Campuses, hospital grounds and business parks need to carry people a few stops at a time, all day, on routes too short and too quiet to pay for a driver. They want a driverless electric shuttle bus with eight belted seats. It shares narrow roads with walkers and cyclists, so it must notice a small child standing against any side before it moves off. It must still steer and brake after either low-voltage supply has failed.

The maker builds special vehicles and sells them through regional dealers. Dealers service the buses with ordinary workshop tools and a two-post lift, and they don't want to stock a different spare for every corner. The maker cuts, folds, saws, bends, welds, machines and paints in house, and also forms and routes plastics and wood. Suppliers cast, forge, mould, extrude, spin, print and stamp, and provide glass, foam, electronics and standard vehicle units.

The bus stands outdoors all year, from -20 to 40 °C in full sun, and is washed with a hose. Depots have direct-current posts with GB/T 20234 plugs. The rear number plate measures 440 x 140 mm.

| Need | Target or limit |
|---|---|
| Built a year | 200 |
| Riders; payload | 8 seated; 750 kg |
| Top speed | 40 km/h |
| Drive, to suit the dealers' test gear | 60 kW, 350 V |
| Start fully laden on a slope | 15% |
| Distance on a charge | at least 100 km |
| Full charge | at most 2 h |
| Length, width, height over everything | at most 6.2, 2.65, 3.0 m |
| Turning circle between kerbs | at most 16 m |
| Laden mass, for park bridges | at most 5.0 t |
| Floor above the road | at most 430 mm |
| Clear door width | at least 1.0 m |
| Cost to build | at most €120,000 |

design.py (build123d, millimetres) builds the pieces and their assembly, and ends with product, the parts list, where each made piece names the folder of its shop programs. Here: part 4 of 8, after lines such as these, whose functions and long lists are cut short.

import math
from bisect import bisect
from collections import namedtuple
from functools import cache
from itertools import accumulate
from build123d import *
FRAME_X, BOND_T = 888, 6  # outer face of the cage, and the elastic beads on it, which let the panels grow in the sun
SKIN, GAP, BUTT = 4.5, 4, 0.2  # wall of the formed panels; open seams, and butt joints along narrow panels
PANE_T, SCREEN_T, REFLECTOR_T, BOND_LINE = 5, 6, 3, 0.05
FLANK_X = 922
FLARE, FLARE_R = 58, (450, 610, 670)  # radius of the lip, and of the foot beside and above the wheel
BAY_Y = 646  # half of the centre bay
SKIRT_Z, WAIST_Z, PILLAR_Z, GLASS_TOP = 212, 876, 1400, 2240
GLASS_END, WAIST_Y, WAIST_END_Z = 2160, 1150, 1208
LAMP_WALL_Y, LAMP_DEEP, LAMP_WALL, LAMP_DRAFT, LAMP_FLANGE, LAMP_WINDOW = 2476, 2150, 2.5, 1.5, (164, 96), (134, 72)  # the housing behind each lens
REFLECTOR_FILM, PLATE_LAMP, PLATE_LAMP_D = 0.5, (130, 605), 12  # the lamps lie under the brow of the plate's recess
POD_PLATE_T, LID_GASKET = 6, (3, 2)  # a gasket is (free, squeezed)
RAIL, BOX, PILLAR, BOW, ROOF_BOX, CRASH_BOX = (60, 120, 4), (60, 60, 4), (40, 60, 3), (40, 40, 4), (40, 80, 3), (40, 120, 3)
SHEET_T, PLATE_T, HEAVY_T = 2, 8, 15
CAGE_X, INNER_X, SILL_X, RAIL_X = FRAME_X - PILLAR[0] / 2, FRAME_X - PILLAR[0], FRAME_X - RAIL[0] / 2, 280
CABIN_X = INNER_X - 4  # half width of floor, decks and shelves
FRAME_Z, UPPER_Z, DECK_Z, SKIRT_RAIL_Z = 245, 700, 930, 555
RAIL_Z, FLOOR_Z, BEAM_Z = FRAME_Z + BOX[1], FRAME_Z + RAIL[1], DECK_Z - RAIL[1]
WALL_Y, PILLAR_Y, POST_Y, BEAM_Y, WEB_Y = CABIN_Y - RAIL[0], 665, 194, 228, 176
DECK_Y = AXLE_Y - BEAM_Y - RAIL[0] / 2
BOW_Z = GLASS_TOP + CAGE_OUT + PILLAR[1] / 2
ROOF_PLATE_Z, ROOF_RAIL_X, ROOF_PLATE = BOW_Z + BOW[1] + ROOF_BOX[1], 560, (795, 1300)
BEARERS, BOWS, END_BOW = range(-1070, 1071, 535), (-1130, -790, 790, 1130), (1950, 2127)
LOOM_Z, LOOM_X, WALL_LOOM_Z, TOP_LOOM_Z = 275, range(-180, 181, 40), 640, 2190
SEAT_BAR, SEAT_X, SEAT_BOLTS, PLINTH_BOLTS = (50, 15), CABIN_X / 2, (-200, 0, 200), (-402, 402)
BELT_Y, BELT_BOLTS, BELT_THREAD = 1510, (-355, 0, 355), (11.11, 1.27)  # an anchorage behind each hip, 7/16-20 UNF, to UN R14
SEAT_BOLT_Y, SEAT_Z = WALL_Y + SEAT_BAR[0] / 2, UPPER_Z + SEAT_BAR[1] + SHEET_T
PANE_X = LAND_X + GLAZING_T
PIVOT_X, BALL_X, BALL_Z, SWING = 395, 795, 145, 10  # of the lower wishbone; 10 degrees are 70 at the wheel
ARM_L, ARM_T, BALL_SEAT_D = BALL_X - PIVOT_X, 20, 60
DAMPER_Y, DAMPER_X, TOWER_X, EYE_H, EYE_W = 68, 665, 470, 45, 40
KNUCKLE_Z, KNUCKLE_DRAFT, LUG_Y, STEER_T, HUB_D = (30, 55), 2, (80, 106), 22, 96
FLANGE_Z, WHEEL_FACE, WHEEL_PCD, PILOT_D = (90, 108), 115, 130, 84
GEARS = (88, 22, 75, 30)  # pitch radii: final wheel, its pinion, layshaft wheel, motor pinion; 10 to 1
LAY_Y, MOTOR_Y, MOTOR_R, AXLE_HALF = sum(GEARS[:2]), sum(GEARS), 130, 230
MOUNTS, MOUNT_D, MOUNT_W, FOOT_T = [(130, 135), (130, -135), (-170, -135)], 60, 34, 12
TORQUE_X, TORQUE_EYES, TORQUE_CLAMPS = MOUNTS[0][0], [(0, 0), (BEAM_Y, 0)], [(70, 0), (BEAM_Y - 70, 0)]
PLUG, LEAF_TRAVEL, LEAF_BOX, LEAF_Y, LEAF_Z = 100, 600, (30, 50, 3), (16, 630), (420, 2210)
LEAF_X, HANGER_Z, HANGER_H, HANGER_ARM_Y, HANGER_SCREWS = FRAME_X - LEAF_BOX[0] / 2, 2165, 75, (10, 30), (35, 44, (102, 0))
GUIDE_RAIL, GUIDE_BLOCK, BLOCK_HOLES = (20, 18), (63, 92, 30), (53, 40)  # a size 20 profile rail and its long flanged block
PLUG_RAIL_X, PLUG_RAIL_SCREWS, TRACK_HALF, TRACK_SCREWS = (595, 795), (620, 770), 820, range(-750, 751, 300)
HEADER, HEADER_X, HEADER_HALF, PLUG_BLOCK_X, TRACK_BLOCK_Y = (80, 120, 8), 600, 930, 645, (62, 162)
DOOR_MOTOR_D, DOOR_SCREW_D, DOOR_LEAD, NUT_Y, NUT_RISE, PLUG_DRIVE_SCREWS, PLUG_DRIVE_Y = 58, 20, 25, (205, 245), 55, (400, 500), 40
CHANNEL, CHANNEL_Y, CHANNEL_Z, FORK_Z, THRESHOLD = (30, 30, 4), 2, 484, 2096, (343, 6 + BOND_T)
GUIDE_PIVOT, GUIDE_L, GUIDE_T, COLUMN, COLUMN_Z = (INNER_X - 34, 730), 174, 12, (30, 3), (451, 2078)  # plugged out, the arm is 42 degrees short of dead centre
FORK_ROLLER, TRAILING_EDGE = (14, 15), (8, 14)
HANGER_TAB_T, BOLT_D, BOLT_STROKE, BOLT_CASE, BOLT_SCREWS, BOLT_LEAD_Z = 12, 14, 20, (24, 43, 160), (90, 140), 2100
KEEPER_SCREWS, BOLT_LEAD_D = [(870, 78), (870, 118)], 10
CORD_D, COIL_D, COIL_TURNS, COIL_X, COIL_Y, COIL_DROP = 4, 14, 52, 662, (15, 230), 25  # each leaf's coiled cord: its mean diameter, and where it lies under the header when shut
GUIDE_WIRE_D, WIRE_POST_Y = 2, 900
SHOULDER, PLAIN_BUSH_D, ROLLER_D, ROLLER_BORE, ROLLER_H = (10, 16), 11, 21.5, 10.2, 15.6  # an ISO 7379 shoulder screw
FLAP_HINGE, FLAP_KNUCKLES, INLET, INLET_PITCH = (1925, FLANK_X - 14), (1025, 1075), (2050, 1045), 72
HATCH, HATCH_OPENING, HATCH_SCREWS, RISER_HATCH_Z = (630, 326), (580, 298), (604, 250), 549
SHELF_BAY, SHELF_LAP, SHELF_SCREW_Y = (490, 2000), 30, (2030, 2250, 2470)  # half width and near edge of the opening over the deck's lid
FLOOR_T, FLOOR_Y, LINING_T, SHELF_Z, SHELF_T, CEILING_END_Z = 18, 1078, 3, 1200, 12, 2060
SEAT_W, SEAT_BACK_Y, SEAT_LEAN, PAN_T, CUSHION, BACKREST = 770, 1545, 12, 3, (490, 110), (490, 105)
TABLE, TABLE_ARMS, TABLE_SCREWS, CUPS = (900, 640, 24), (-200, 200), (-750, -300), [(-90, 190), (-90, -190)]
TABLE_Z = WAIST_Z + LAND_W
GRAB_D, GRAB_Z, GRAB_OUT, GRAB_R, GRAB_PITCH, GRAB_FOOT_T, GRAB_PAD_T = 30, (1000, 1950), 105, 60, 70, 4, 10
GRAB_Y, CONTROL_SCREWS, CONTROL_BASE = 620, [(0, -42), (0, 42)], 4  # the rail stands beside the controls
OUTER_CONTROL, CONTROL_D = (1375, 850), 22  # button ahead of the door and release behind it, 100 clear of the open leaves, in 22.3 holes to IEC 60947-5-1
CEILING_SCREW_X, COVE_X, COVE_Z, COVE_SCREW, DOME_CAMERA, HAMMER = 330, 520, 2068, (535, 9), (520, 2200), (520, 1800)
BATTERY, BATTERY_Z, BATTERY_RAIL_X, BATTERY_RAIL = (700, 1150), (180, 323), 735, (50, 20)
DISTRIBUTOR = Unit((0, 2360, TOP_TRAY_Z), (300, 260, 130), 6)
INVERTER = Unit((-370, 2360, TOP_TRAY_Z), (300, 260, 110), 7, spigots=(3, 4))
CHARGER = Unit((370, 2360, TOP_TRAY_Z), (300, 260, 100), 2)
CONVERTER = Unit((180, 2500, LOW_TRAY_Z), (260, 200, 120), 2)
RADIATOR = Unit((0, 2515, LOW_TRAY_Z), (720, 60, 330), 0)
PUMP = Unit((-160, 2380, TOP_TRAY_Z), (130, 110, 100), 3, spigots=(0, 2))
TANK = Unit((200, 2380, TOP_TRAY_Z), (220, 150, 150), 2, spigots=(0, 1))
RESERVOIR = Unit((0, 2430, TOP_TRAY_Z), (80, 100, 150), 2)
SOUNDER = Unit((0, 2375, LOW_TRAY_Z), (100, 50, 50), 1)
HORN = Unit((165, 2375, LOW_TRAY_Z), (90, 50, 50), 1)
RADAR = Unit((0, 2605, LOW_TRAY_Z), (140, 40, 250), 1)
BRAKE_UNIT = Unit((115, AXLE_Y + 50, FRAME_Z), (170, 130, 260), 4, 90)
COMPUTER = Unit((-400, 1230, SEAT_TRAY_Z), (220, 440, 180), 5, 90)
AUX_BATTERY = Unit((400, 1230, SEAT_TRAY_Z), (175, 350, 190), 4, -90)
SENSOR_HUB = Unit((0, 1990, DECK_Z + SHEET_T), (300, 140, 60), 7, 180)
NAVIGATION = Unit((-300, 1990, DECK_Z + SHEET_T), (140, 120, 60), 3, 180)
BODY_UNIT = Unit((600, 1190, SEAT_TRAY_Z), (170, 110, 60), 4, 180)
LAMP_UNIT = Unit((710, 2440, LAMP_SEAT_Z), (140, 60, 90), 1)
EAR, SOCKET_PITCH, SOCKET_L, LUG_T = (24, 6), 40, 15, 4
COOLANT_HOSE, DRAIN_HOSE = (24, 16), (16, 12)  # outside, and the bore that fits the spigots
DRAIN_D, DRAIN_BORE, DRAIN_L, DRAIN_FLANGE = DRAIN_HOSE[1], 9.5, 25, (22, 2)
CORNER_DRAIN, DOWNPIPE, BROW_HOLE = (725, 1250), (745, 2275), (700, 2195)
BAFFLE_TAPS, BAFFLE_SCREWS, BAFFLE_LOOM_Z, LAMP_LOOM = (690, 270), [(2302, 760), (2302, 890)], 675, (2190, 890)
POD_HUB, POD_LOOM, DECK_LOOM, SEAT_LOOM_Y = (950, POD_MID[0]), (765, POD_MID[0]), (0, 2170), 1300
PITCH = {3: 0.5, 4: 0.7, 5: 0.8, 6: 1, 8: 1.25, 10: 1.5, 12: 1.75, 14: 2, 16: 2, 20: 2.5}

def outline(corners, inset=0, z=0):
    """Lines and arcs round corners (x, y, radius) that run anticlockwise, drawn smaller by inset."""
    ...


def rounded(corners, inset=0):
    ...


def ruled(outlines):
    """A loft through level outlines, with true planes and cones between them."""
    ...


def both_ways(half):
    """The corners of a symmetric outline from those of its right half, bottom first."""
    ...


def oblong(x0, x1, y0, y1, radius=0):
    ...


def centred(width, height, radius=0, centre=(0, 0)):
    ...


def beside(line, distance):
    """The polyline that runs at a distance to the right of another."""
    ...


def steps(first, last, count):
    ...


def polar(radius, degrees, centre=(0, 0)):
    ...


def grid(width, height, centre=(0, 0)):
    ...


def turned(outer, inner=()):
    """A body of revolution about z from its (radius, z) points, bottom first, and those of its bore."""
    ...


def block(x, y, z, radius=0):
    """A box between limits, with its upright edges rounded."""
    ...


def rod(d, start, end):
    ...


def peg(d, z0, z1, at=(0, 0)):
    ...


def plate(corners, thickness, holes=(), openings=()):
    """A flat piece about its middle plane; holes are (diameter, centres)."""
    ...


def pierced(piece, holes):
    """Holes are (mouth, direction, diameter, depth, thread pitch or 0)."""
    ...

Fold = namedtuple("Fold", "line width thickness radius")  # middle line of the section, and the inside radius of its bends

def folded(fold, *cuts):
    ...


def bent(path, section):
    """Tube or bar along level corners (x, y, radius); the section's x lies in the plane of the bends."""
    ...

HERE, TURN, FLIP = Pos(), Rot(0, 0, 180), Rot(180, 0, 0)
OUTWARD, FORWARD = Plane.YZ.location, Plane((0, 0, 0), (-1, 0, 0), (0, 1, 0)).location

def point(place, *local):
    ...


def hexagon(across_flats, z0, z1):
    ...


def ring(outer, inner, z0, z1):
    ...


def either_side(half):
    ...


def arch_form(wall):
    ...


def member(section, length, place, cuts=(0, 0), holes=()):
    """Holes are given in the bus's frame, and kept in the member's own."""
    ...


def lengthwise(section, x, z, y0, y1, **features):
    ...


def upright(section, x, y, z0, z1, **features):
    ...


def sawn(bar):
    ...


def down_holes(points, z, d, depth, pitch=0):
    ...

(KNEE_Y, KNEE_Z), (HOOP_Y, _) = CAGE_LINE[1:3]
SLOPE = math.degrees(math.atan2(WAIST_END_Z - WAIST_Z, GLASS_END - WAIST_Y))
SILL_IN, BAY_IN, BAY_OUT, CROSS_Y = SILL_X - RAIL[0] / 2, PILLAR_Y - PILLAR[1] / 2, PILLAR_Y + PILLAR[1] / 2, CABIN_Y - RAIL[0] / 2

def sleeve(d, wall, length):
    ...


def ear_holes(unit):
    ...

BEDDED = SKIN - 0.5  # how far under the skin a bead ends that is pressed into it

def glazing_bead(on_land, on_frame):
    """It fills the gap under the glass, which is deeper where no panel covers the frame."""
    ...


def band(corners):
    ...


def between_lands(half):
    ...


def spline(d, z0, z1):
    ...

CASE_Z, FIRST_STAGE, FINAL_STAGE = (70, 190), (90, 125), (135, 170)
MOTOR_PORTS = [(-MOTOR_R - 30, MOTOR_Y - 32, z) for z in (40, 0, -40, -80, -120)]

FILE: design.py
def make_motor_stator():
    ribs = [(MOTOR_R - 6 * (k % 4 > 1), -AXLE_HALF + 30 + 20 * ((k + 1) // 2)) for k in range(26)]
    with BuildPart() as part:
        add(turned([(60, -AXLE_HALF), *ribs, (104, CASE_Z[0])]))
        add(block((-MOTOR_R - 18, -90), (-65, 0), (-145, 58), 8))
        add([rod(26 if k < 3 else COOLANT_HOSE[1], (x, y - MOTOR_Y, z), (-MOTOR_R + 10 * (k > 2), y - MOTOR_Y, z)) for k, (x, y, z) in enumerate(MOTOR_PORTS)])
        add([peg(162, -180, 40), peg(30.1, -215.1, CASE_Z[0])], mode=Mode.SUBTRACT)
    return part.part


def shaft_with(*steps):
    with BuildPart() as part:
        add([peg(*step) for step in steps])
    return part.part


def make_motor_rotor():
    return shaft_with((30, -215, CASE_Z[1] - 4), (160, -170, 30), (2 * GEARS[3] - 1, *FIRST_STAGE))


def make_layshaft():
    return shaft_with((30, CASE_Z[0] + 4, CASE_Z[1] - 4), (2 * GEARS[2], *FIRST_STAGE), (2 * GEARS[1] - 1, *FINAL_STAGE))


def axle_output(side, *steps):
    with BuildPart() as part:
        add(shaft_with((50, *sorted((CASE_Z[0] + side, side * (AXLE_HALF + 2)))), *steps))
        add(spline(30.1, *sorted((side * (AXLE_HALF - 50), side * (AXLE_HALF + 2)))), mode=Mode.SUBTRACT)
    return part.part


def make_right_output():
    return axle_output(1, (2 * GEARS[0], *FINAL_STAGE), (62, 195, 215))


def make_left_output():
    return axle_output(-1, (62, -200, -180))


BELL_Z = KNUCKLE_Z[0] + 1


def joint_bell(*stem):
    with BuildPart() as part:
        add([turned([(42, -14), (42, 20), (34, BELL_Z)]), *stem])
        add([peg(66, -14, 20), rod(12.1, (-40.1, 0, 0), (40.1, 0, 0))], mode=Mode.SUBTRACT)
    return part.part


def make_outer_joint():
    return joint_bell(spline(30, BELL_Z, FLANGE_Z[1] - 3), peg(24, BELL_Z, FLANGE_Z[1] + 22))


def make_inner_joint():
    shoulder = PIVOT_X - AXLE_HALF - 2
    return joint_bell(peg(38, BELL_Z, shoulder), spline(30, shoulder, shoulder + 48))


def make_joint_cage():
    with BuildPart() as part:
        add([peg(60, -9, 9), rod(12, (-40, 0, 0), (40, 0, 0))])
        add([peg(44, -9, 9), rod(12.1, (0, -30, 0), (0, 30, 0))], mode=Mode.SUBTRACT)
    return part.part


def make_half_shaft():
    boot = [(15, -9), (15, 26), *((38 - 2 * k - 6 * (k % 2), 26 + 8 * k) for k in range(9)), (15, 100)]
    with BuildPart() as part:
        add(turned([*boot, *((r, ARM_L - z) for r, z in reversed(boot))]))
        add([rod(12, (0, -29, z), (0, 29, z)) for z in (0, ARM_L)])
    return part.part


def make_drive_mount():
    """Rubber bonded between two steel sleeves; the bolt through it keeps the unit even if the rubber fails."""
    r, outer, inner = MOUNT_D / 2 + 0.03, MOUNT_W / 2, EYE_W / 2
    half = [(r, outer - 1), (r - 1, outer), (r - 2, outer), (r - 4, outer - 3), (18, outer - 1), (18, inner)]
    return turned([*((radius, -z) for radius, z in reversed(half)), *half], [(8.1, -inner), (8.1, inner)])


def make_torque_link():
    r = MOUNT_D / 2 + 13
    return plate(oblong(-r, BEAM_Y + r, -r, r, r - 1), ARM_T, [(MOUNT_D, TORQUE_EYES), (6.5, TORQUE_CLAMPS)])


# ======== The sliding plug door on the right
LEAF_IN, LEAF_SPAN = FRAME_X - LEAF_BOX[0], (LEAF_Y[0] + LEAF_BOX[1], LEAF_Y[1] - LEAF_BOX[1])
LEAF_STILE = upright(LEAF_BOX, LEAF_X, 0, *LEAF_Z)
BOLT_AT = Pos(LEAF_X, (LEAF_Y[0] + LEAF_SPAN[0]) / 2, LEAF_Z[0])
BOLT_Y, BOLT_TIP = BOLT_AT.position.Y, FLOOR_Z + 2 - LEAF_Z[0]
LOCK_STILE = upright(LEAF_BOX, LEAF_X, BOLT_Y, *LEAF_Z, holes=[((LEAF_IN, BOLT_Y, z), (1, 0, 0), d, 8, 0) for d, z in ((BOLT_LEAD_D, BOLT_LEAD_Z), *((5.5, LEAF_Z[0] + up) for up in BOLT_SCREWS))])
LEAF_RAIL = lengthwise(LEAF_BOX, LEAF_X, 0, *LEAF_SPAN)
LEAF_HEAD = lengthwise((LEAF_BOX[0], 2 * (LEAF_Z[1] - HANGER_Z)), LEAF_X, HANGER_Z, *LEAF_SPAN,
                       holes=[((LEAF_IN, y, HANGER_Z + z), (1, 0, 0), 8, LEAF_BOX[0], PITCH[8]) for y, z in grid(*HANGER_SCREWS)])
CHANNEL_X = LEAF_IN - CHANNEL[0] / 2
GUIDE_ANGLES = [-math.degrees(math.acos((CHANNEL_X + out - GUIDE_PIVOT[0]) / GUIDE_L)) for out in (0, PLUG)]
GUIDE, ROLLER_Y = Pos(*GUIDE_PIVOT) * Rot(0, 0, GUIDE_ANGLES[0]), [polar(GUIDE_L, angle, GUIDE_PIVOT)[1] for angle in GUIDE_ANGLES]
COLUMN_ENDS = [Pos(*GUIDE_PIVOT, COLUMN_Z[0] - GUIDE_T) * FLIP, Pos(*GUIDE_PIVOT, COLUMN_Z[1] + GUIDE_T)]
COLUMN_BUSHES = [end * Pos(0, 0, gap) * FLIP for end, gap in zip(COLUMN_ENDS, (0.5, 2.5))]
GUIDE_PINS = [GUIDE * Pos(GUIDE_L, 0, z) for z in (COLUMN_Z[0], COLUMN_Z[1] + GUIDE_T)]
HEADER_Z, HEADER_FACE = BOW_Z - GUIDE_BLOCK[2], HEADER_X + HEADER[2]
ON_HEADER = Pos(HEADER_FACE, 0, HANGER_Z) * OUTWARD
NUT_SEAT = GUIDE_BLOCK[2] + PLATE_T
SCREW_H, SCREW_HALF = NUT_SEAT + NUT_RISE, NUT_Y[1] + LEAF_TRAVEL
FORK_Y, FORK_SCREWS = sum(ROLLER_Y) / 2, [(side * 28, HEADER_Z - 25) for side in (-1, 1)]
PLUG_FORK = Fold([(HEADER_X - PLATE_T / 2, HEADER_Z - 10), (HEADER_X - PLATE_T / 2, FORK_Z), (LEAF_IN - 2, FORK_Z)], 90, PLATE_T, 15)
NUT_SCREWS = [(sum(NUT_Y) / 2, side * 22) for side in (-1, 1)]
END_SCREWS = [(SCREW_HALF + 20, side * 20) for side in (-1, 1)]
PLUG_BLOCKS = [Pos(PLUG_BLOCK_X, y, BOW_Z) * FLIP for y in BOWS[1:3]]
PLUG_DRIVE, PLUG_FOOT = Pos(0, PLUG_DRIVE_Y, BOW_Z + BOW[1] / 2), BOW[1] / 2 + GUIDE_BLOCK[2]
HEADER_SECTION = [(0, -HEADER[1]), (HEADER[2], -HEADER[1]), (HEADER[2], -HEADER[2]), (HEADER[0], -HEADER[2]), (HEADER[0], 0), (0, 0)]
BLOCK_TAPS = grid(*BLOCK_HOLES[::-1])
TRACK_TAPS = [(middle + y, z) for middle in TRACK_BLOCK_Y for y, z in BLOCK_TAPS]
WIRE_POSTS = [(COIL_X, side * WIRE_POST_Y) for side in (1, -1)]
DOOR_HEADER = member(HEADER_SECTION, 2 * HEADER_HALF, Pos(HEADER_X, HEADER_HALF, HEADER_Z) * Plane.XZ.location, holes=[
    *down_holes([*(point(place, *at)[:2] for place in PLUG_BLOCKS for at in BLOCK_TAPS), (PLUG_BLOCK_X, PLUG_DRIVE_Y)], HEADER_Z, 7, HEADER[2]),
    *down_holes(WIRE_POSTS, HEADER_Z, 8, HEADER[2], PITCH[8]),
    *(((HEADER_X, side * FORK_Y + y, z), (1, 0, 0), 10, HEADER[2], 0) for side in (-1, 1) for y, z in FORK_SCREWS),
    *(((HEADER_X, y, HANGER_Z + z), (1, 0, 0), 7.5, HEADER[2], 0) for y, z in [*((y, 0) for y in TRACK_SCREWS), *END_SCREWS, *((-y, z) for y, z in END_SCREWS)])])
CHANNEL_SECTION = both_ways([(CHANNEL[0] / 2 - CHANNEL[2], -CHANNEL[2]), (CHANNEL[0] / 2 - CHANNEL[2], -CHANNEL[1]), (CHANNEL[0] / 2, -CHANNEL[1]), (CHANNEL[0] / 2, 0)])
GUIDE_CHANNEL = lengthwise(CHANNEL_SECTION, CHANNEL_X, CHANNEL_Z, CHANNEL_Y, LEAF_Y[1], holes=down_holes([(CHANNEL_X, ROLLER_Y[0])], CHANNEL_Z, 18, CHANNEL[2]))


def make_leaf_stile():
    return sawn(LEAF_STILE)


def make_lock_stile():
    return sawn(LOCK_STILE)


BOLT_PISTON = (30, 50)
BOLT_TAPS = [((-BOLT_CASE[0] / 2, 0, z), (0, 0, z)) for z in BOLT_SCREWS]


def make_door_lock():
    """It lies in the foot of the meeting stile."""
    width, depth, height = BOLT_CASE
    with BuildPart() as part:
        add(block((-width / 2, width / 2 - 1), (-depth / 2, depth / 2), (0, height), 4))
        add([peg(BOLT_D + 0.1, 0, BOLT_PISTON[1]), peg(BOLT_D + 4.1, BOLT_PISTON[0], BOLT_PISTON[1] + BOLT_STROKE), *(rod(5, *tap) for tap in BOLT_TAPS)], mode=Mode.SUBTRACT)
    return part.part


def make_lock_plunger():
    r = BOLT_D / 2
    return turned([(r - 2, BOLT_TIP), (r, BOLT_TIP + 4), (r, BOLT_PISTON[0]), *((r + 2, z) for z in BOLT_PISTON)])


def make_door_keeper():
    """A fork on the sill, lower than the floor and open for water and grit. Its wide holes let it be set to the hung leaf."""
    inner, outer, slot, tip, end = LEAF_X - 22, LEAF_X + 19, BOLT_D / 2 + 0.75, BOLT_Y - 19, KEEPER_SCREWS[1][1] + 20
    fork = [(LEAF_X + slot, tip), (LEAF_X + slot, BOLT_Y + 14, 7), (LEAF_X - slot, BOLT_Y + 14, 7), (LEAF_X - slot, tip)]
    return plate([(inner, tip, 4), (inner, end, 8), (outer, end, 8), (outer, tip, 4), *fork], HEAVY_T, [(12, KEEPER_SCREWS)])


def make_leaf_rail():
    return sawn(LEAF_RAIL)


def make_leaf_head():
    return sawn(LEAF_HEAD)


def profile(bar):
    with BuildPart() as part:
        extrude(rounded(bar.section), amount=bar.length)
    return pierced(part.part, bar.holes)


def make_guide_channel():
    """The roller's pin goes in through its back."""
    return profile(GUIDE_CHANNEL)


def make_door_column():
    """The header's fork turns it by its upper arm, and its lower arm moves and holds the foot of the leaf."""
    return sleeve(*COLUMN, COLUMN_Z[1] - COLUMN_Z[0])


def make_guide_arm():
    """It is cranked, to reach round the door's pillar."""
    out, back = polar(GUIDE_L, GUIDE_ANGLES[1])
    shape = [(-18, 18, 16), (-18, back - 14, 60), (out + 12, back - 12, 11), (out + 12, back + 12, 11), (16, back + 14, 28), (18, 18, 16)]
    return plate([(*point(Rot(0, 0, -GUIDE_ANGLES[1]), x, y)[:2], r) for x, y, r in shape], GUIDE_T, [(8, [(0, 0), (GUIDE_L, 0)])])


def make_column_lug():
    root, middle = INNER_X - GUIDE_PIVOT[0], PILLAR_Y - GUIDE_PIVOT[1]
    return plate([(root, middle - 22), (root, middle + 16), (11, 13, 12), (-14, 13, 12), (-14, -20, 30)], HEAVY_T, [(PLAIN_BUSH_D, [(0, 0)])])


def make_column_bush():
    r, bore = PLAIN_BUSH_D / 2 + 0.025, SHOULDER[0] / 2 + 0.04
    return turned([(r - 0.2, -14), (r, -13.4), (r, 0), (9, 0), (9, 0.5)], [(bore, -14), (bore, 0.5)])


FORK_TAPS = [((HEADER_X, z, y), (-1, 0, 0), 8, PLATE_T, PITCH[8]) for y, z in FORK_SCREWS]


def fork_blank():
    """Slotted for the upper arm's roller, with 3 to spare at each end."""
    half = FORK_ROLLER[0] / 2 + 0.2
    reach = ROLLER_Y[1] - FORK_Y + half + 3
    return folded(PLUG_FORK, Pos(0, FORK_Z) * Plane.XZ.location * block((CHANNEL_X - half, CHANNEL_X + half), (-reach, reach), (-PLATE_T, PLATE_T), 7))


def make_plug_fork():
    return pierced(fork_blank(), FORK_TAPS)


def make_guide_roller():
    return ring(ROLLER_D, ROLLER_BORE, 0, ROLLER_H)


def make_fork_roller():
    return ring(FORK_ROLLER[0], SHOULDER[0] + 0.06, 0, FORK_ROLLER[1])


def make_shoulder_screw(length=SHOULDER[1]):
    r = SHOULDER[0] / 2
    with BuildPart() as part:
        add(turned([(4, -13), (4, 0), (r, 0), (r, length), (8, length), (8, length + 7)]))
        add(hexagon(5, length + 3, length + 7), mode=Mode.SUBTRACT)
    return part.part


def make_door_header():
    return profile(DOOR_HEADER)

def profile_rail(span, screws):
    width, height = GUIDE_RAIL
    with BuildPart() as part:
        add(block(span, (-width / 2, width / 2), (0, height)))
        add([block(span, (y - 2, y + 2), (8, 13)) for y in (-width / 2, width / 2)] + [peg(6, 0, 12, (x, 0)) for x in screws], mode=Mode.SUBTRACT)
    return part.part


def make_plug_rail():
    return profile_rail(PLUG_RAIL_X, PLUG_RAIL_SCREWS)


def make_track_rail():
    return profile_rail((-TRACK_HALF, TRACK_HALF), TRACK_SCREWS)


def make_guide_block():
    (width, length, height), half = GUIDE_BLOCK, GUIDE_RAIL[0] / 2 + 0.05
    span = (-length / 2, length / 2)
    with BuildPart() as part:
        add(block(span, (-width / 2, width / 2), (8.05, height)))
        add([block(span, (-half, half), (12.95, GUIDE_RAIL[1] + 0.05)), block(span, (2 - half, half - 2), (0, 14)), *(peg(6, height - 10, height, at) for at in BLOCK_TAPS)], mode=Mode.SUBTRACT)
    return part.part


def hanger_plate(end, thickness, *holes):
    return plate(oblong(HANGER_ARM_Y[0] - 4, end, -HANGER_H / 2, HANGER_H / 2, 3), thickness, holes)


def make_hanger_foot():
    return hanger_plate(NUT_Y[1] - 4, PLATE_T, (6.6, TRACK_TAPS), (6, NUT_SCREWS))


def make_hanger_tab():
    return hanger_plate(140, HANGER_TAB_T, (10, grid(*HANGER_SCREWS)))


def make_hanger_arm():
    """Thick, as the leaf's weight twists it; notched for the lead screw."""
    inner, outer, x, half = HEADER_FACE + NUT_SEAT, LEAF_IN - HANGER_TAB_T, HEADER_FACE + SCREW_H, HANGER_H / 2
    shape = [(inner, -half), (x - 12, -half), (x - 12, 12, 11), (x + 12, 12, 11), (x + 12, -half), (outer, -half), (outer, half), (inner, half)]
    return plate(shape, HANGER_ARM_Y[1] - HANGER_ARM_Y[0])


def on_screw(d, y0, y1):
    return rod(d, (y0, 0, SCREW_H), (y1, 0, SCREW_H))


def screw_flat(play):
    return on_screw(12 + play, SCREW_HALF, SCREW_HALF + 30) & block((0, 2 * SCREW_HALF), (-8, 4 + play / 2), (0, 2 * SCREW_H))


def make_lead_screw():
    with BuildPart() as part:
        add([on_screw(DOOR_SCREW_D, 0.1 - SCREW_HALF, SCREW_HALF), on_screw(12, -SCREW_HALF - 30, 0), screw_flat(0)])
    return part.part


def make_lead_nut():
    with BuildPart() as part:
        add([block(NUT_Y, (-15, 15), (NUT_SEAT, SCREW_H + 16)), block(NUT_Y, (-30, 30), (NUT_SEAT, NUT_SEAT + 9))])
        add([on_screw(DOOR_SCREW_D + 0.1, *NUT_Y), *(peg(6.6, 0, SCREW_H, at) for at in NUT_SCREWS)], mode=Mode.SUBTRACT)
    return part.part


def screw_end(*cuts, motor=()):
    with BuildPart() as part:
        add([block((SCREW_HALF, SCREW_HALF + 40), (-30, 30), (0, SCREW_H + 30)), *motor])
        add([*cuts, *(peg(6, 0, 12, at) for at in END_SCREWS)], mode=Mode.SUBTRACT)
    return part.part


def make_screw_bearing():
    return screw_end(on_screw(12.06, SCREW_HALF, SCREW_HALF + 40))


def make_door_motor():
    return screw_end(on_screw(20.06, SCREW_HALF, SCREW_HALF + 50), on_screw(40, SCREW_HALF + 49.9, SCREW_HALF + 150.1), motor=[on_screw(DOOR_MOTOR_D, SCREW_HALF, SCREW_HALF + 170)])


def make_door_rotor():
    with BuildPart() as part:
        add([on_screw(20, SCREW_HALF, SCREW_HALF + 50), on_screw(38, SCREW_HALF + 50, SCREW_HALF + 150)])
        add(screw_flat(0.04), mode=Mode.SUBTRACT)
    return part.part


PLUG_CASE, PLUG_PISTON = (300, 530), (400, 420)


def make_plug_actuator():
    with BuildPart() as part:
        add([block(PLUG_CASE, (-19, 19), (-18, 24)), block((380, 520), (-PLUG_DRIVE_Y - 14, 0), (BOW[1] / 2, BOW[1] / 2 + 10))])
        add([rod(24.1, (PLUG_PISTON[0], 0, 0), (PLUG_PISTON[1] + PLUG, 0, 0)), rod(16.1, (PLUG_PISTON[0], 0, 0), (PLUG_CASE[1], 0, 0))], mode=Mode.SUBTRACT)
        add([peg(6, 0, BOW[1], (x, -PLUG_DRIVE_Y)) for x in PLUG_DRIVE_SCREWS], mode=Mode.SUBTRACT)
    return part.part


def make_plug_rod():
    with BuildPart() as part:
        add([rod(24, *((x, 0, 0) for x in PLUG_PISTON)), rod(16, (PLUG_PISTON[0], 0, 0), (PLUG_BLOCK_X, 0, 0)), peg(26, -PLUG_FOOT, 12, (PLUG_BLOCK_X, 0))])
        add(peg(6, -PLUG_FOOT, 12 - PLUG_FOOT, (PLUG_BLOCK_X, 0)), mode=Mode.SUBTRACT)
    return part.part


SEAL_FREE, EDGE_FREE = 6.3, 18  # the door's seals are drawn free, into what they press


def make_sensitive_edge():
    """The two edges keep the leaves' hard faces more than a finger apart."""
    back, tail, face = LEAF_IN + 3, FRAME_X + THRESHOLD[1], PANE_X + PANE_T
    shape = [(tail, RAIL_Z), (face, RAIL_Z), (face, LEAF_Z[1]), (back, LEAF_Z[1]), *((x, FLOOR_Z + HEAVY_T + GAP) for x in (back, tail))]
    return plate(shape, EDGE_FREE)


def make_trailing_edge():
    """It meets a hand on the pillar before the stile does, and reverses the plug actuator."""
    height, width = TRAILING_EDGE
    return plate(oblong(LEAF_Y[1] - width, LEAF_Y[1], CHANNEL_Z + GAP, COVE_Z - GAP), height)


def make_leaf_seal():
    (near, far), (low, top), thick = LEAF_Y, LEAF_Z, SEAL_FREE
    return plate([(far, low), (far + thick, low), (far + thick, top + thick), (near, top + thick), (near, top), (far, top)], 12)


def make_threshold_seal():
    return plate(centred(2 * BAY_Y - 2 * GAP, 8, 0, (0, THRESHOLD[0])), THRESHOLD[1])


def make_leaf_bead():
    half = (LEAF_Y[1] - LEAF_Y[0]) / 2 - 4
    frame = band(oblong(-half, half, WAIST_Z, LEAF_Z[1]))
    return glazing_bead(frame, frame & between_lands(BAY_OUT))


def make_leaf_lining():
    return plate(oblong(LEAF_Y[0] + 4, LEAF_Y[1] - TRAILING_EDGE[1] - 2, CHANNEL_Z + 4, TABLE_Z, 10), LINING_T, [(12, [(BOLT_Y, LEAF_Z[0] + up) for up in BOLT_SCREWS])])


# ======== Behind the charge flap, drawn in the flank's frame
INLET_PLATE_T = 3
HINGE_TAPS = [(FLAP_HINGE[0], z) for z in FLAP_KNUCKLES]
INLET_TAPS = grid(INLET_PITCH, INLET_PITCH, INLET)


def make_inlet_plate():
    shape = [(FLAP_HINGE[0] - 13, DECK_Z + 8, 5), (HOOP_Y + 10, DECK_Z + 8, 5), (HOOP_Y + 10, 1195, 5), (FLAP_HINGE[0] - 13, 1124, 5)]
    return plate(shape, INLET_PLATE_T, [(6.6, HINGE_TAPS + INLET_TAPS), (62, [INLET])])


BOWL_X, BOWL_END = (INNER_X, 910), HOOP_Y - PILLAR[1] / 2
BOWL_Y, BOWL_Z = FLAP_HINGE[0] - 12, DECK_Z + 11
INLET_DRAIN = (FRAME_X + 12, BOWL_END - 25)


def slope_z(y, below=0):
    """The height of a line along the waist slope, so far under its middle."""
    return KNEE_Z + ((y - KNEE_Y) * polar(1, SLOPE)[1] - below) / polar(1, SLOPE)[0]


INLET_BOWL = Fold([(BOWL_Y, slope_z(BOWL_Y - SHEET_T / 2, PILLAR[1] / 2)), (BOWL_Y, BOWL_Z), (BOWL_END, BOWL_Z)], BOWL_X[1] - BOWL_X[0], SHEET_T, 3)


def make_inlet_bowl():
    """With the inlet plate, the waist slope and the hoop it makes a pocket, which drains onto the wheel liner."""
    x, y = INLET_DRAIN[0] - sum(BOWL_X) / 2, INLET_DRAIN[1]
    return folded(INLET_BOWL, rod(DRAIN_BORE, (y, BOWL_Z - 5, x), (y, BOWL_Z + 5, x)))


def make_bowl_bead():
    """It seals the pocket to the arch panel, all round the flap."""
    near, far = BOWL_Y + SHEET_T / 2, HOOP_Y + PILLAR[1] / 2 + 8
    pocket = [(near, BOWL_Z + SHEET_T / 2), (far, BOWL_Z + SHEET_T / 2), (far, slope_z(far, 6)), (near, slope_z(near, 6))]
    with BuildPart() as part:
        extrude(Pos(0, 0, FRAME_X) * (rounded(pocket, -10) - rounded(pocket)), amount=FLARE + 30)
        add(block((far - 14, far), (BOWL_Z, slope_z(far, 6)), (FRAME_X, FRAME_X + 6)))
        add([Pos(0, 0, sum(BOWL_X) / 2) * folded(INLET_BOWL), *(rod(d, *((INLET_DRAIN[1], BOWL_Z + z, INLET_DRAIN[0]) for z in (-under, 15))) for d, under in ((DRAIN_D, 15), (DRAIN_FLANGE[0], 3)))], mode=Mode.SUBTRACT)
        add(arch_form(BEDDED), mode=Mode.INTERSECT, clean=False)
    return part.part


def make_charge_inlet():
    """Mates with a GB/T 20234.3 plug."""
    pins = [(-17, 0, 20), (17, 0, 20), (0, -21, 12), (-12, 21, 7), (0, 23, 7), (12, 21, 7), (0, 13, 6), (-16, -20, 7), (16, -20, 7)]
    with BuildPart() as part:
        with Locations((*INLET, INNER_X)):
            add([block((-45, 45), (-45, 45), (0, 10), 8), peg(74, 0, 45), peg(60, -50, 0)])
            add([peg(66, 38, 45), *(peg(d, 12, 45, (x, y)) for x, y, d in pins)], mode=Mode.SUBTRACT)
        add([peg(6, INNER_X, INNER_X + 10, at) for at in INLET_TAPS], mode=Mode.SUBTRACT)
    return part.part


def hinge_pin(d, z0, z1):
    return rod(d, (FLAP_HINGE[0], z0, FLAP_HINGE[1]), (FLAP_HINGE[0], z1, FLAP_HINGE[1]))


def make_hinge_foot():
    y, x = FLAP_HINGE
    with BuildPart() as part:
        for z in FLAP_KNUCKLES:
            add(block((y - 6, y + 16), (z - 6, z + 6), (INNER_X, x + 8)))
            add(peg(6, INNER_X, INNER_X + 12, (y, z)), mode=Mode.SUBTRACT)
        add([hinge_pin(5, *FLAP_KNUCKLES), block((y + 8, y + 16), FLAP_KNUCKLES, (x + 4, x + 8)), block((y - 8, y - 4), FLAP_KNUCKLES, (x - 32, x - 22))])
    return part.part


def make_hinge_leaf():
    """A gooseneck, which swings the flap out clear of the panel."""
    (y, x), span, back = FLAP_HINGE, (FLAP_KNUCKLES[0] + 6.1, FLAP_KNUCKLES[1] - 6.1), FLANK_X - SKIN / 2
    with BuildPart() as part:
        add((hinge_pin(78, *span) - hinge_pin(66, *span)) & block((y, y + 40), span, (x - 40, back)))
        add([hinge_pin(11, *span), block((y - 4, y + 4), span, (x - 40, x)), block((y + 32, y + 70), span, (back - 3, back))])
        add(hinge_pin(5.06, *span), mode=Mode.SUBTRACT)
    return part.part


LOCK_L, CAM_L = 10, 70


def sector(radius, degrees, z0, z1):
    return Solid.extrude(Pos(0, 0, z0) * rounded([(0, 0), *(polar(radius, a) for a in range(0, degrees + 1, 15))]), (0, 0, z1 - z0))


def make_flap_lock():
    with BuildPart() as part:
        add(turned([(9.5, -LOCK_L), (9.5, 0), (17, 0), (17, 2), (14, 5), (10, 5), (10, 3.5)], [(6.05, -LOCK_L), (6.05, 3.5)]))
        add(sector(8.3, 120, -7.05, -2.95), mode=Mode.SUBTRACT)
    return part.part


def make_lock_core():
    with BuildPart() as part:
        add([turned([(6, -LOCK_L - 0.5), (6, 3.55), (8, 3.55), (8, 5)]), sector(8, 30, -7, -3), block((-3.5, 3.5), (-3.5, 3.5), (-LOCK_L - 3.2, 0))])
        add([block((-1, 1), (-5, 5), (1, 5)), peg(5, -LOCK_L - 3.2, -4)], mode=Mode.SUBTRACT)
    return part.part


def make_lock_nut():
    return plate([polar(14, 60 * k) for k in range(6)], 3, [(19, [(0, 0)])])


def make_lock_cam():
    """Its cranked tip reaches behind the arch panel."""
    back, face = -LOCK_L - 3.5, -1.5 * SKIN - 0.4
    with BuildPart() as part:
        extrude(Plane.XZ * rounded([(-9, back), (24, back), (30, face - 3), (CAM_L, face - 3), (CAM_L, face), (29, face), (23, back + 3), (-9, back + 3)]), amount=9, both=True)
        add(block((-3.5, 3.5), (-3.5, 3.5), (back, 0)), mode=Mode.SUBTRACT)
    return part.part


# ======== Cabin
def make_floor_board():
    """It laps onto the sills, and is bonded along them."""
    return plate(oblong(1 - INNER_X, INNER_X - 1, 0.5, FLOOR_Y), FLOOR_T)


def make_table():
    length, width, thickness = TABLE
    shape = [(-CABIN_X, -width / 2, 20), (length - CABIN_X, -width / 2, 110), (length - CABIN_X, width / 2, 110), (-CABIN_X, width / 2, 20)]
    with BuildPart() as part:
        extrude(rounded(shape), amount=thickness)
        fillet(part.edges().group_by(Axis.Z)[-1], TABLE_EDGE_R)
        with Locations(*((*at, thickness) for at in CUPS)):
            Hole(CUP[0] / 2, CUP[1])
    return pierced(part.part, TABLE_PILOTS)


TABLE_EDGE_R, CUP = 8, (76, 18)
TABLE_PILOTS = [((x, y, 0), (0, 0, 1), 4.5, 18, 0) for x in TABLE_SCREWS for y in TABLE_ARMS]
RISER_Y = FLOOR_Y + SHEET_T  # its foot stands between the floor and the tray
PLINTH = Fold([(RISER_Y, FLOOR_Z), (RISER_Y, SEAT_Z - SHEET_T / 2), (SEAT_BACK_Y + 15, SEAT_Z - SHEET_T / 2), (DECK_Y - 3, BEAM_Z + 10)], 2 * SEAT_X - 2, SHEET_T, 3)
BACK_FOOT = (SEAT_BACK_Y, SEAT_Z + PAN_T / 2)
SEAT_PAN = Fold([(RISER_Y - 24, BACK_FOOT[1]), BACK_FOOT, polar(580, 90 - SEAT_LEAN, BACK_FOOT)], SEAT_W - 30, PAN_T, 4)
CUSHION_AT = Pos(SEAT_X, SEAT_BACK_Y - 14 - CUSHION[0] / 2, SEAT_Z + PAN_T)
BACKREST_AT = Pos(SEAT_X, *BACK_FOOT) * Rot(90 - SEAT_LEAN, 0, 0) * Pos(0, CUSHION[1] + 10 + BACKREST[0] / 2, PAN_T / 2)


def seat_bolt_holes(stations):
    return [rod(d, (y, SEAT_Z - 10, x), (y, SEAT_Z + 10, x)) for d, y, row in ((11, SEAT_BOLT_Y, stations), (13, BELT_Y, BELT_BOLTS)) for x in row]


RISER_HATCH = Pos(SEAT_X, RISER_Y - SHEET_T, RISER_HATCH_Z) * Plane.XZ.location
SHELF_HATCH = Pos(0, 0, SHELF_Z + 1.5 * SHELF_T)


def make_plinth():
    riser = Plane((RISER_Y, RISER_HATCH_Z), (0, 0, 1), (-1, 0, 0)).location
    cuts = [plate(centred(*HATCH_OPENING, 15), 2 * SHEET_T), *(peg(6.4, -SHEET_T, SHEET_T, at) for at in grid(*HATCH_SCREWS))]
    return folded(PLINTH, *(riser * cut for cut in cuts), *seat_bolt_holes(SEAT_BOLTS + PLINTH_BOLTS))


def make_plinth_bead():
    """It seals two plinths to each other, to the deck beam, to the floor and to the walls beside them."""
    y, z = PLINTH.line[-1]
    with BuildPart() as part:
        add([folded(PLINTH._replace(width=2.4)), block((y - 1, DECK_Y + 0.2), (z - 0.5, z + 6), (-CABIN_X, CABIN_X))])
        add([Pos(0, 0, side * CABIN_X) * folded(PLINTH._replace(width=2.4)) for side in (-1, 1)])
        add(block((FLOOR_Y - 0.1, RISER_Y - 0.8), (FLOOR_Z, FLOOR_Z + FLOOR_T), (-CABIN_X, CABIN_X)))
    return part.part


def make_hatch():
    """Computer, controllers and batteries breathe through it, and are changed through its opening."""
    louvres = [centred(90, 8, 0, (x, y)) for x in steps(-220, 220, 4) for y in either_side([50, 70, 90, 110, 130])]
    return plate(centred(*HATCH, 10), SHEET_T, [(6, grid(*HATCH_SCREWS))], louvres)


def make_seat_pan():
    return folded(SEAT_PAN, *seat_bolt_holes(SEAT_BOLTS))


def pad(shape, height):
    """Self-skinned foam: drafted sides, a rolled edge and a dished middle."""
    edge = [(46 - x, height - 40 + z) for x, z in (polar(40, a) for a in steps(6, 90, 6))]
    with BuildPart() as part:
        add(ruled([outline(shape, inset, z) for inset, z in [(0, 0), *edge, (54, height), (58, height - 5)]]))
    return part.part


def make_seat_cushion():
    return pad(both_ways([(SEAT_W / 2, -CUSHION[0] / 2, 110), (SEAT_W / 2, CUSHION[0] / 2, 64)]), CUSHION[1])


def make_backrest():
    return pad(both_ways([(SEAT_W / 2, -BACKREST[0] / 2, 64), (SEAT_W / 2, BACKREST[0] / 2, 80)]), BACKREST[1])


def belt_half(reach, *fittings):
    """From its anchor up behind the cushion, and onto it; x runs back from the anchor."""
    back, top = SEAT_BACK_Y - BELT_Y - 10, CUSHION[1] + 2
    with BuildPart() as part:
        add(folded(Fold([(-18, 1), (back, 1), (back, top), (-reach, top)], 46, 2, 4), rod(12, (0, -1, 0), (0, 3, 0))))
        add([Pos(-reach, top) * fitting for fitting in fittings])
    return part.part


def make_seat_belt():
    """The long half, with its adjuster and tongue; its spare webbing isn't drawn"""
    return belt_half(340, block((-30, 5), (-1, 12), (-27, 27), 4), block((-65, -28), (3, 6), (-12, 12)))


def make_belt_buckle():
    return belt_half(170, block((-20, 5), (-1, 4), (-45, 45)), *(block((-85, -15), (-1, 20), span, 6) for span in ((-52, -3), (3, 52))))


def make_belt_bolt():
    with BuildPart() as part:
        add([peg(BELT_THREAD[0], -25, 0), hexagon(17, 0, 6)])
    return part.part


def make_armrest():
    shape = [(30, 0), (80, 0), (110, 370, 30), (-230, 370, 22), (-230, 320, 22), (50, 310, 20)]
    with BuildPart() as part:
        extrude(OUTWARD * rounded(shape), amount=26, both=True)
        add(block((-35, 35), (-20, 80), (0, 5), 8))
        with GridLocations(2 * (SEAT_X + PLINTH_BOLTS[0]), 0, 2, 1):
            Cylinder(11 / 2, 12, mode=Mode.SUBTRACT)
    return part.part


GRAB_RAIL = [(0, GRAB_Z[0]), (GRAB_OUT, GRAB_Z[0], GRAB_R), (GRAB_OUT, GRAB_Z[1], GRAB_R), (0, GRAB_Z[1])]
GRAB_WALL = 2


def make_grab_rail():
    return bent(GRAB_RAIL, Face(Wire.make_circle(GRAB_D / 2), [Wire.make_circle(GRAB_D / 2 - GRAB_WALL)]))


def make_grab_foot():
    return plate(oblong(-23, 23, -48, 48, 20), GRAB_FOOT_T, [(6.6, [(0, -GRAB_PITCH / 2), (0, 0), (0, GRAB_PITCH / 2)])])


def make_grab_pad():
    return plate(oblong(-20, PILLAR_Y - GRAB_Y + 20, -48, 48, 8), GRAB_PAD_T, [(6, [(0, -GRAB_PITCH / 2), (0, GRAB_PITCH / 2)])])


def pillar_control(depth, *operator):
    """A control in a slim case of its own, screwed on from the front; its lead enters the pillar through a sleeve."""
    with BuildPart() as part:
        add([block((-24, 24), (-50, 50), (0, CONTROL_BASE), 10), block((-24, 24), (-33, 33), (0, depth), 10), peg(19, -6, 0), *(Pos(0, 0, depth) * shape for shape in operator)])
        with Locations(*CONTROL_SCREWS):
            Hole(5.5 / 2)
    return part.part


def make_door_release():
    return pillar_control(30, turned([(22, 0), (22, 4), (20, 6)]), block((-6, 6), (-30, 30), (6, 24), 5))


def make_stop_button():
    return pillar_control(46, turned([(15, 0), (13, 6), (13, 16), (20, 18), (20, 25), (12, 29)]))


def make_door_button():
    return pillar_control(10, turned([(23, 0), (22, 6), (16, 8), (15, 6)]))


def make_intercom():
    """A call button under the ribs of its loudspeaker."""
    return pillar_control(22, peg(20, 0, 4, (0, 18)), *(block((-16, 16), (y - 1, y + 1), (0, 1)) for y in range(-26, 0, 5)))


OUTER_DEPTH = 30


def make_outer_button():
    return turned([(CONTROL_D / 2, -OUTER_DEPTH), (CONTROL_D / 2, 0), (28, 0), (27, 6), (18, 8), (17, 6)])


def make_outer_release():
    with BuildPart() as part:
        add([make_outer_button(), block((-5, 5), (-24, 24), (5, 18), 4)])
    return part.part


# ---- Linings
LINING_Z = BOW_Z - LINING_T / 2
HEADLINER_Y, END_LINING_Y = BOWS[-1] - 16, 2385
END_LINING_Z = (SHELF_Z + SHELF_T, CEILING_END_Z - LINING_T / 2)
END_LINING = Fold(both_ways([(CABIN_X - 2, HOOP_Y - 28), (610, END_LINING_Y)]), END_LINING_Z[1] - END_LINING_Z[0], LINING_T, 150)
END_CEILING = Fold([(HEADLINER_Y, LINING_Z), (1200, LINING_Z), (2060, CEILING_END_Z), (END_LINING_Y + 8, CEILING_END_Z)], 2 * CABIN_X, LINING_T, 300)
COVE = Fold([(COVE_X, LINING_Z), (COVE_X + 45, LINING_Z), (COVE_X + 45, COVE_Z), (CABIN_X, COVE_Z)], HEADLINER_Y - 2, LINING_T, 16)
SHELF_STAND = Fold([(x, z) for x, z in ((40, DECK_Z + 1.5 * SHEET_T), (0, DECK_Z + 1.5 * SHEET_T), (0, SHELF_Z - SHEET_T / 2), (40, SHELF_Z - SHEET_T / 2))], 440, SHEET_T, 3)
LIGHT_SCREWS, DISPLAY_SCREWS = grid(2 * CEILING_SCREW_X, 2 * BOWS[2]), [(side * CEILING_SCREW_X, BOWS[-1]) for side in (-1, 1)]
SHELF_HOLES = (30, both_ways([POD_LOOM, DOWNPIPE]))
LIGHT_LOOM, DISPLAY_LOOM = (200, 860), (200, BOWS[-1] - 45)


def make_headliner():
    return plate(oblong(2 - COVE_X, COVE_X - 2, 2 - HEADLINER_Y, HEADLINER_Y - 2, 5), LINING_T, [(5, LIGHT_SCREWS), (16, [LIGHT_LOOM, DISPLAY_LOOM, *((x, 0) for x in PLUG_DRIVE_SCREWS)])],
                 [centred(30, 180, 7, (x, y)) for x in (-450, 450) for y in steps(-880, 880, 8)])


def make_end_ceiling():
    holes = [(5, *at) for at in DISPLAY_SCREWS] + [(16, side * DOME_CAMERA[0], DOME_CAMERA[1]) for side in (-1, 1)]
    (x0, y0), (x1, y1) = beside(END_LINING.line, 8)[:2]
    mitres = [Solid.extrude(Face(Wire.make_polygon([(y, 2000, side * x) for x, y in ((x0, y0), (x0, y1), (x1, y1))])), (0, 100, 0)) for side in (-1, 1)]
    return folded(END_CEILING, *mitres, *(rod(d, (y, 2000, x), (y, BOW_Z, x)) for d, x, y in holes))


def make_end_lining():
    half = END_LINING.width / 2
    return folded(END_LINING, FORWARD * block((-525, 525), (-2 * half, half - 60), (END_LINING_Y - 10, END_LINING_Y + 10), 90))


COVE_SCREWS = [COVE_SCREW, (COVE_SCREW[0], BOWS[2])]


def cove(hand):
    """Notched for the door's column; on the left the notch lets air onto the windows."""
    def along(y):
        return hand * (HEADLINER_Y / 2 - y)
    x, y = GUIDE_PIVOT
    notch = block((x - 19, CABIN_X), (COVE_Z - 5, COVE_Z + 5), (along(y) - 19, along(y) + 19))
    return folded(COVE, notch, *(rod(5, (x, LINING_Z - 5, along(y)), (x, BOW_Z, along(y))) for x, y in COVE_SCREWS))


def make_cove():
    return cove(1)


def make_cove_mirrored():
    return cove(-1)


def make_air_duct():
    """A foam collar from the roof to the headliner, which keeps the returning air from the cooled air."""
    rim, height = centred(1000, 730, 60), ROOF_PLATE_Z - BOW_Z + 1
    with BuildPart() as part:
        add(ruled([outline(rim), outline(rim, 4, height)]))
        add(ruled([outline(rim, 30), outline(rim, 26, height)]), mode=Mode.SUBTRACT)
    return part.part


def make_side_lining():
    def sill(y):
        return y, TABLE_Z + (y - WAIST_Y) * math.tan(math.radians(SLOPE))
    low = FLOOR_Z + FLOOR_T
    return plate([(BAY_OUT + 2, low), (FLOOR_Y, low), (FLOOR_Y, SEAT_Z + 2, 5), (SEAT_BACK_Y, SEAT_Z + 2), (DECK_Y - 8, BEAM_Z + 20), sill(DECK_Y - 8), sill(WAIST_Y), (BAY_OUT + 2, TABLE_Z)], LINING_T)


def make_bay_lining():
    return plate(oblong(-BAY_OUT, BAY_OUT, FLOOR_Z + FLOOR_T, TABLE_Z - PILLAR[1] - 6, 5), LINING_T)


SHELF_PILOTS = (3.5, both_ways([(SHELF_BAY[0] + SHELF_LAP / 2, y) for y in SHELF_SCREW_Y]))
SHELF_VENTS = (30, [(x, SHELF_BAY[1] + 40) for x in steps(-240, 240, 8)])
SHELF_HATCH_HOLES = (5.5, SHELF_PILOTS[1])


def make_shelf():
    """The seats' backs lean on its edge."""
    edge = math.ceil(SEAT_BACK_Y + (SHELF_Z + SHELF_T - BACK_FOOT[1]) * math.tan(math.radians(SEAT_LEAN)) + PAN_T / 2)
    shape = both_ways([(CABIN_X, edge), (CABIN_X, 2360, 60), (620, 2500, 300), (SHELF_BAY[0], 2532), (*SHELF_BAY, 15)])
    return plate(shape, SHELF_T, [SHELF_HOLES, SHELF_PILOTS])


def make_shelf_hatch():
    """The zone controller breathes through its finger holes."""
    half = SHELF_BAY[0] + SHELF_LAP
    return plate(both_ways([(half, SHELF_BAY[1] - SHELF_LAP, 15), (half, 2525, 15), (300, 2580, 600)]), SHELF_T, [SHELF_VENTS, SHELF_HATCH_HOLES])


def make_shelf_stand():
    return folded(SHELF_STAND)


def make_ceiling_light():
    with BuildPart() as part:
        add(block((-360, 360), (-1000, 1000), (0, 4), 120))
        add(ruled([outline(oblong(-305, 305, -945, 945, 90), inset, z) for inset, z in ((0, 4), (8, 18), (40, 26))]))
        with Locations(*LIGHT_SCREWS):
            Hole(5 / 2)
    return part.part


def make_display():
    with BuildPart() as part:
        add(block((-350, 350), (-70, 20), (-4, 0), 15))
        extrude(Plane.XZ * rounded(both_ways([(270, -250, 30), (305, -2)])), amount=60)
        add(Plane.XZ.location * block((-230, 230), (-215, -50), (58, 60), 5), mode=Mode.SUBTRACT)
        with GridLocations(2 * CEILING_SCREW_X, 0, 2, 1):
            Hole(5 / 2)
    return part.part


def make_dome_camera():
    return turned([(42, 0), (42, 22), *(polar(34, a, (0, 24)) for a in steps(0, 75, 5))])


def make_cabin_mirror():
    with BuildPart() as part:
        add([peg(50, -5, 0), peg(14, -90, 0), FORWARD * block((-110, 110), (-145, -80), (-16, 12), 22)])
    return part.part


def make_hammer():
    with BuildPart() as part:
        add([block((-60, 60), (-22, 22), (0, 10), 8), rod(20, (-85, 0, 18), (70, 0, 18)), Pos(70, 0, 18) * FORWARD * turned([(2, -42), (12, -24), (12, 24), (2, 42)])])
    return part.part


# ======== Electrics
def socket_x(unit, k):
    return (k - (unit.sockets - 1) / 2) * SOCKET_PITCH


def cased(unit, *details, fins=0):
    """A sealed case with mounting ears, and a row of keyed sockets on its -y side."""
    length, depth, height = unit.size
    with BuildPart() as part:
        add(block((-length / 2, length / 2), (-depth / 2, depth / 2), (0, height), 10))
        add(block((-length / 2 - EAR[0], length / 2 + EAR[0]), (-depth / 2, depth / 2), (0, EAR[1]), 10))
        with Locations(*ear_holes(unit)):
            Hole(9 / 2)
        if fins:
            with Locations((0, 0, height)), GridLocations((length - 30) / fins, 0, fins, 1):
                Box(0.6 * (length - 30) / fins, depth, 30, mode=Mode.SUBTRACT)
        for k in range(unit.sockets):
            with Locations((socket_x(unit, k), -depth / 2, height / 2)):
                if k in unit.spigots:
                    Cylinder(COOLANT_HOSE[1] / 2, 4 * SOCKET_L, rotation=(90, 0, 0))
                else:
                    Box(28, 2 * SOCKET_L, 26)
        if details:
            add(details)
    return part.part


def make_distribution_box():
    return cased(DISTRIBUTOR, block((-135, 135), (-115, 115), (0, DISTRIBUTOR.size[2] + 6), 10))


def make_inverter():
    return cased(INVERTER, fins=12)


def make_charger():
    return cased(CHARGER, ring(130, 120, CHARGER.size[2] - 16, CHARGER.size[2] + 22), peg(50, 0, CHARGER.size[2] + 20), fins=12)

def make_converter():
    return cased(CONVERTER, fins=10)


RADIATOR_PORTS = [(x, -55, 290) for x in (-330, 0, 330)]
RADIATOR_TAPS = [[(x, RADIATOR.size[1] / 2 - deep, z) for deep in (0, 14)] for x, z in grid(*BAFFLE_TAPS, (0, RADIATOR.size[2] / 2))]


def make_radiator():
    fans = [Pos(x, -30, 170) * Rot(90, 0, 0) * shape for x in (-165, 165) for shape in (ring(290, 276, 0, 45), peg(110, 0, 60))]
    blades = [Pos(x, -30, 170) * Rot(90, 0, 0) * Rot(0, 0, a) * block((50, 132), (-22, 22), (0, 25)) for x in (-165, 165) for a in range(0, 360, 72)]
    core = cased(RADIATOR, *fans, *blades, *(rod(COOLANT_HOSE[1], (x, 0, z), (x, y, z)) for x, y, z in RADIATOR_PORTS))
    return pierced(core, [(mouth, (0, -1, 0), 6, mouth[1] - end[1], 0) for mouth, end in RADIATOR_TAPS])


def make_coolant_pump():
    return cased(PUMP, peg(90, 0, PUMP.size[2] + 60))


def make_coolant_tank():
    return cased(TANK, peg(56, 0, TANK.size[2] + 25))


def make_brake_reservoir():
    return cased(RESERVOIR, *(peg(40, 0, RESERVOIR.size[2] + 20, (0, y)) for y in (-25, 25)))


def make_sounder():
    return cased(SOUNDER, ring(44, 36, 0, SOUNDER.size[2] + 4))


def make_horn():
    return cased(HORN, peg(46, 0, HORN.size[2] + 10))


def make_antenna():
    return turned([(10, -14), (10, 0), (50, 0), (50, 12), (40, 24), (20, 30)])


def make_radar():
    return cased(RADAR, FORWARD * block((-62, 62), (145, 240), (0, 32), 10))


def make_brake_unit():
    return cased(BRAKE_UNIT, peg(90, 0, BRAKE_UNIT.size[2] + 60), peg(40, 0, BRAKE_UNIT.size[2] + 75))


def make_computer():
    return cased(COMPUTER, fins=12)


def make_aux_battery():
    return cased(AUX_BATTERY, block((-60, 60), (-150, 150), (0, AUX_BATTERY.size[2] + 10), 8))


def make_body_controller():
    return cased(BODY_UNIT, block((-70, 70), (-40, 40), (0, BODY_UNIT.size[2] + 8), 8))


def make_sensor_hub():
    return cased(SENSOR_HUB, fins=12)


def make_navigation_unit():
    return cased(NAVIGATION, peg(90, 0, NAVIGATION.size[2] + 20))


def lamp_flange():
    return FORWARD * block((-LAMP_FLANGE[0] / 2, LAMP_FLANGE[0] / 2), (0, LAMP_FLANGE[1]), (26, LAMP_WALL_Y - LID_GASKET[1] - LAMP_UNIT.at[1]), 8)


def make_lamp_unit():
    """Both projectors look straight along the road; two screws on its back aim them in height and sideways."""
    projectors = [Pos(x, 0, 48) * FORWARD * turned([(29, 0), (29, 38), (22, 45), (10, 49)]) for x in (-34, 34)]
    return cased(LAMP_UNIT, lamp_flange(), *projectors, *(Pos(x, 0, z) * FORWARD * hexagon(10, -42, 0) for x, z in ((-45, 72), (45, 20))))


def make_tail_lamp():
    return cased(LAMP_UNIT, lamp_flange(), *(FORWARD * block((x - 18, x + 18), (16, 80), (0, 44), 8) for x in (-40, 0, 40)))


def make_plate_lamp():
    r = PLATE_LAMP_D / 2 - 0.05
    return turned([(r, -18), (r, 0), (r + 1, 0), (r, 1)])


PACK_PORTS = [(x, -BATTERY[1] - 30, LOOM_Z) for x in LOOM_X[4:6]]
PACK_SIGNAL, PACK_FLANGE_T = (LOOM_X[4], BATTERY[1] + 30, LOOM_Z), 8
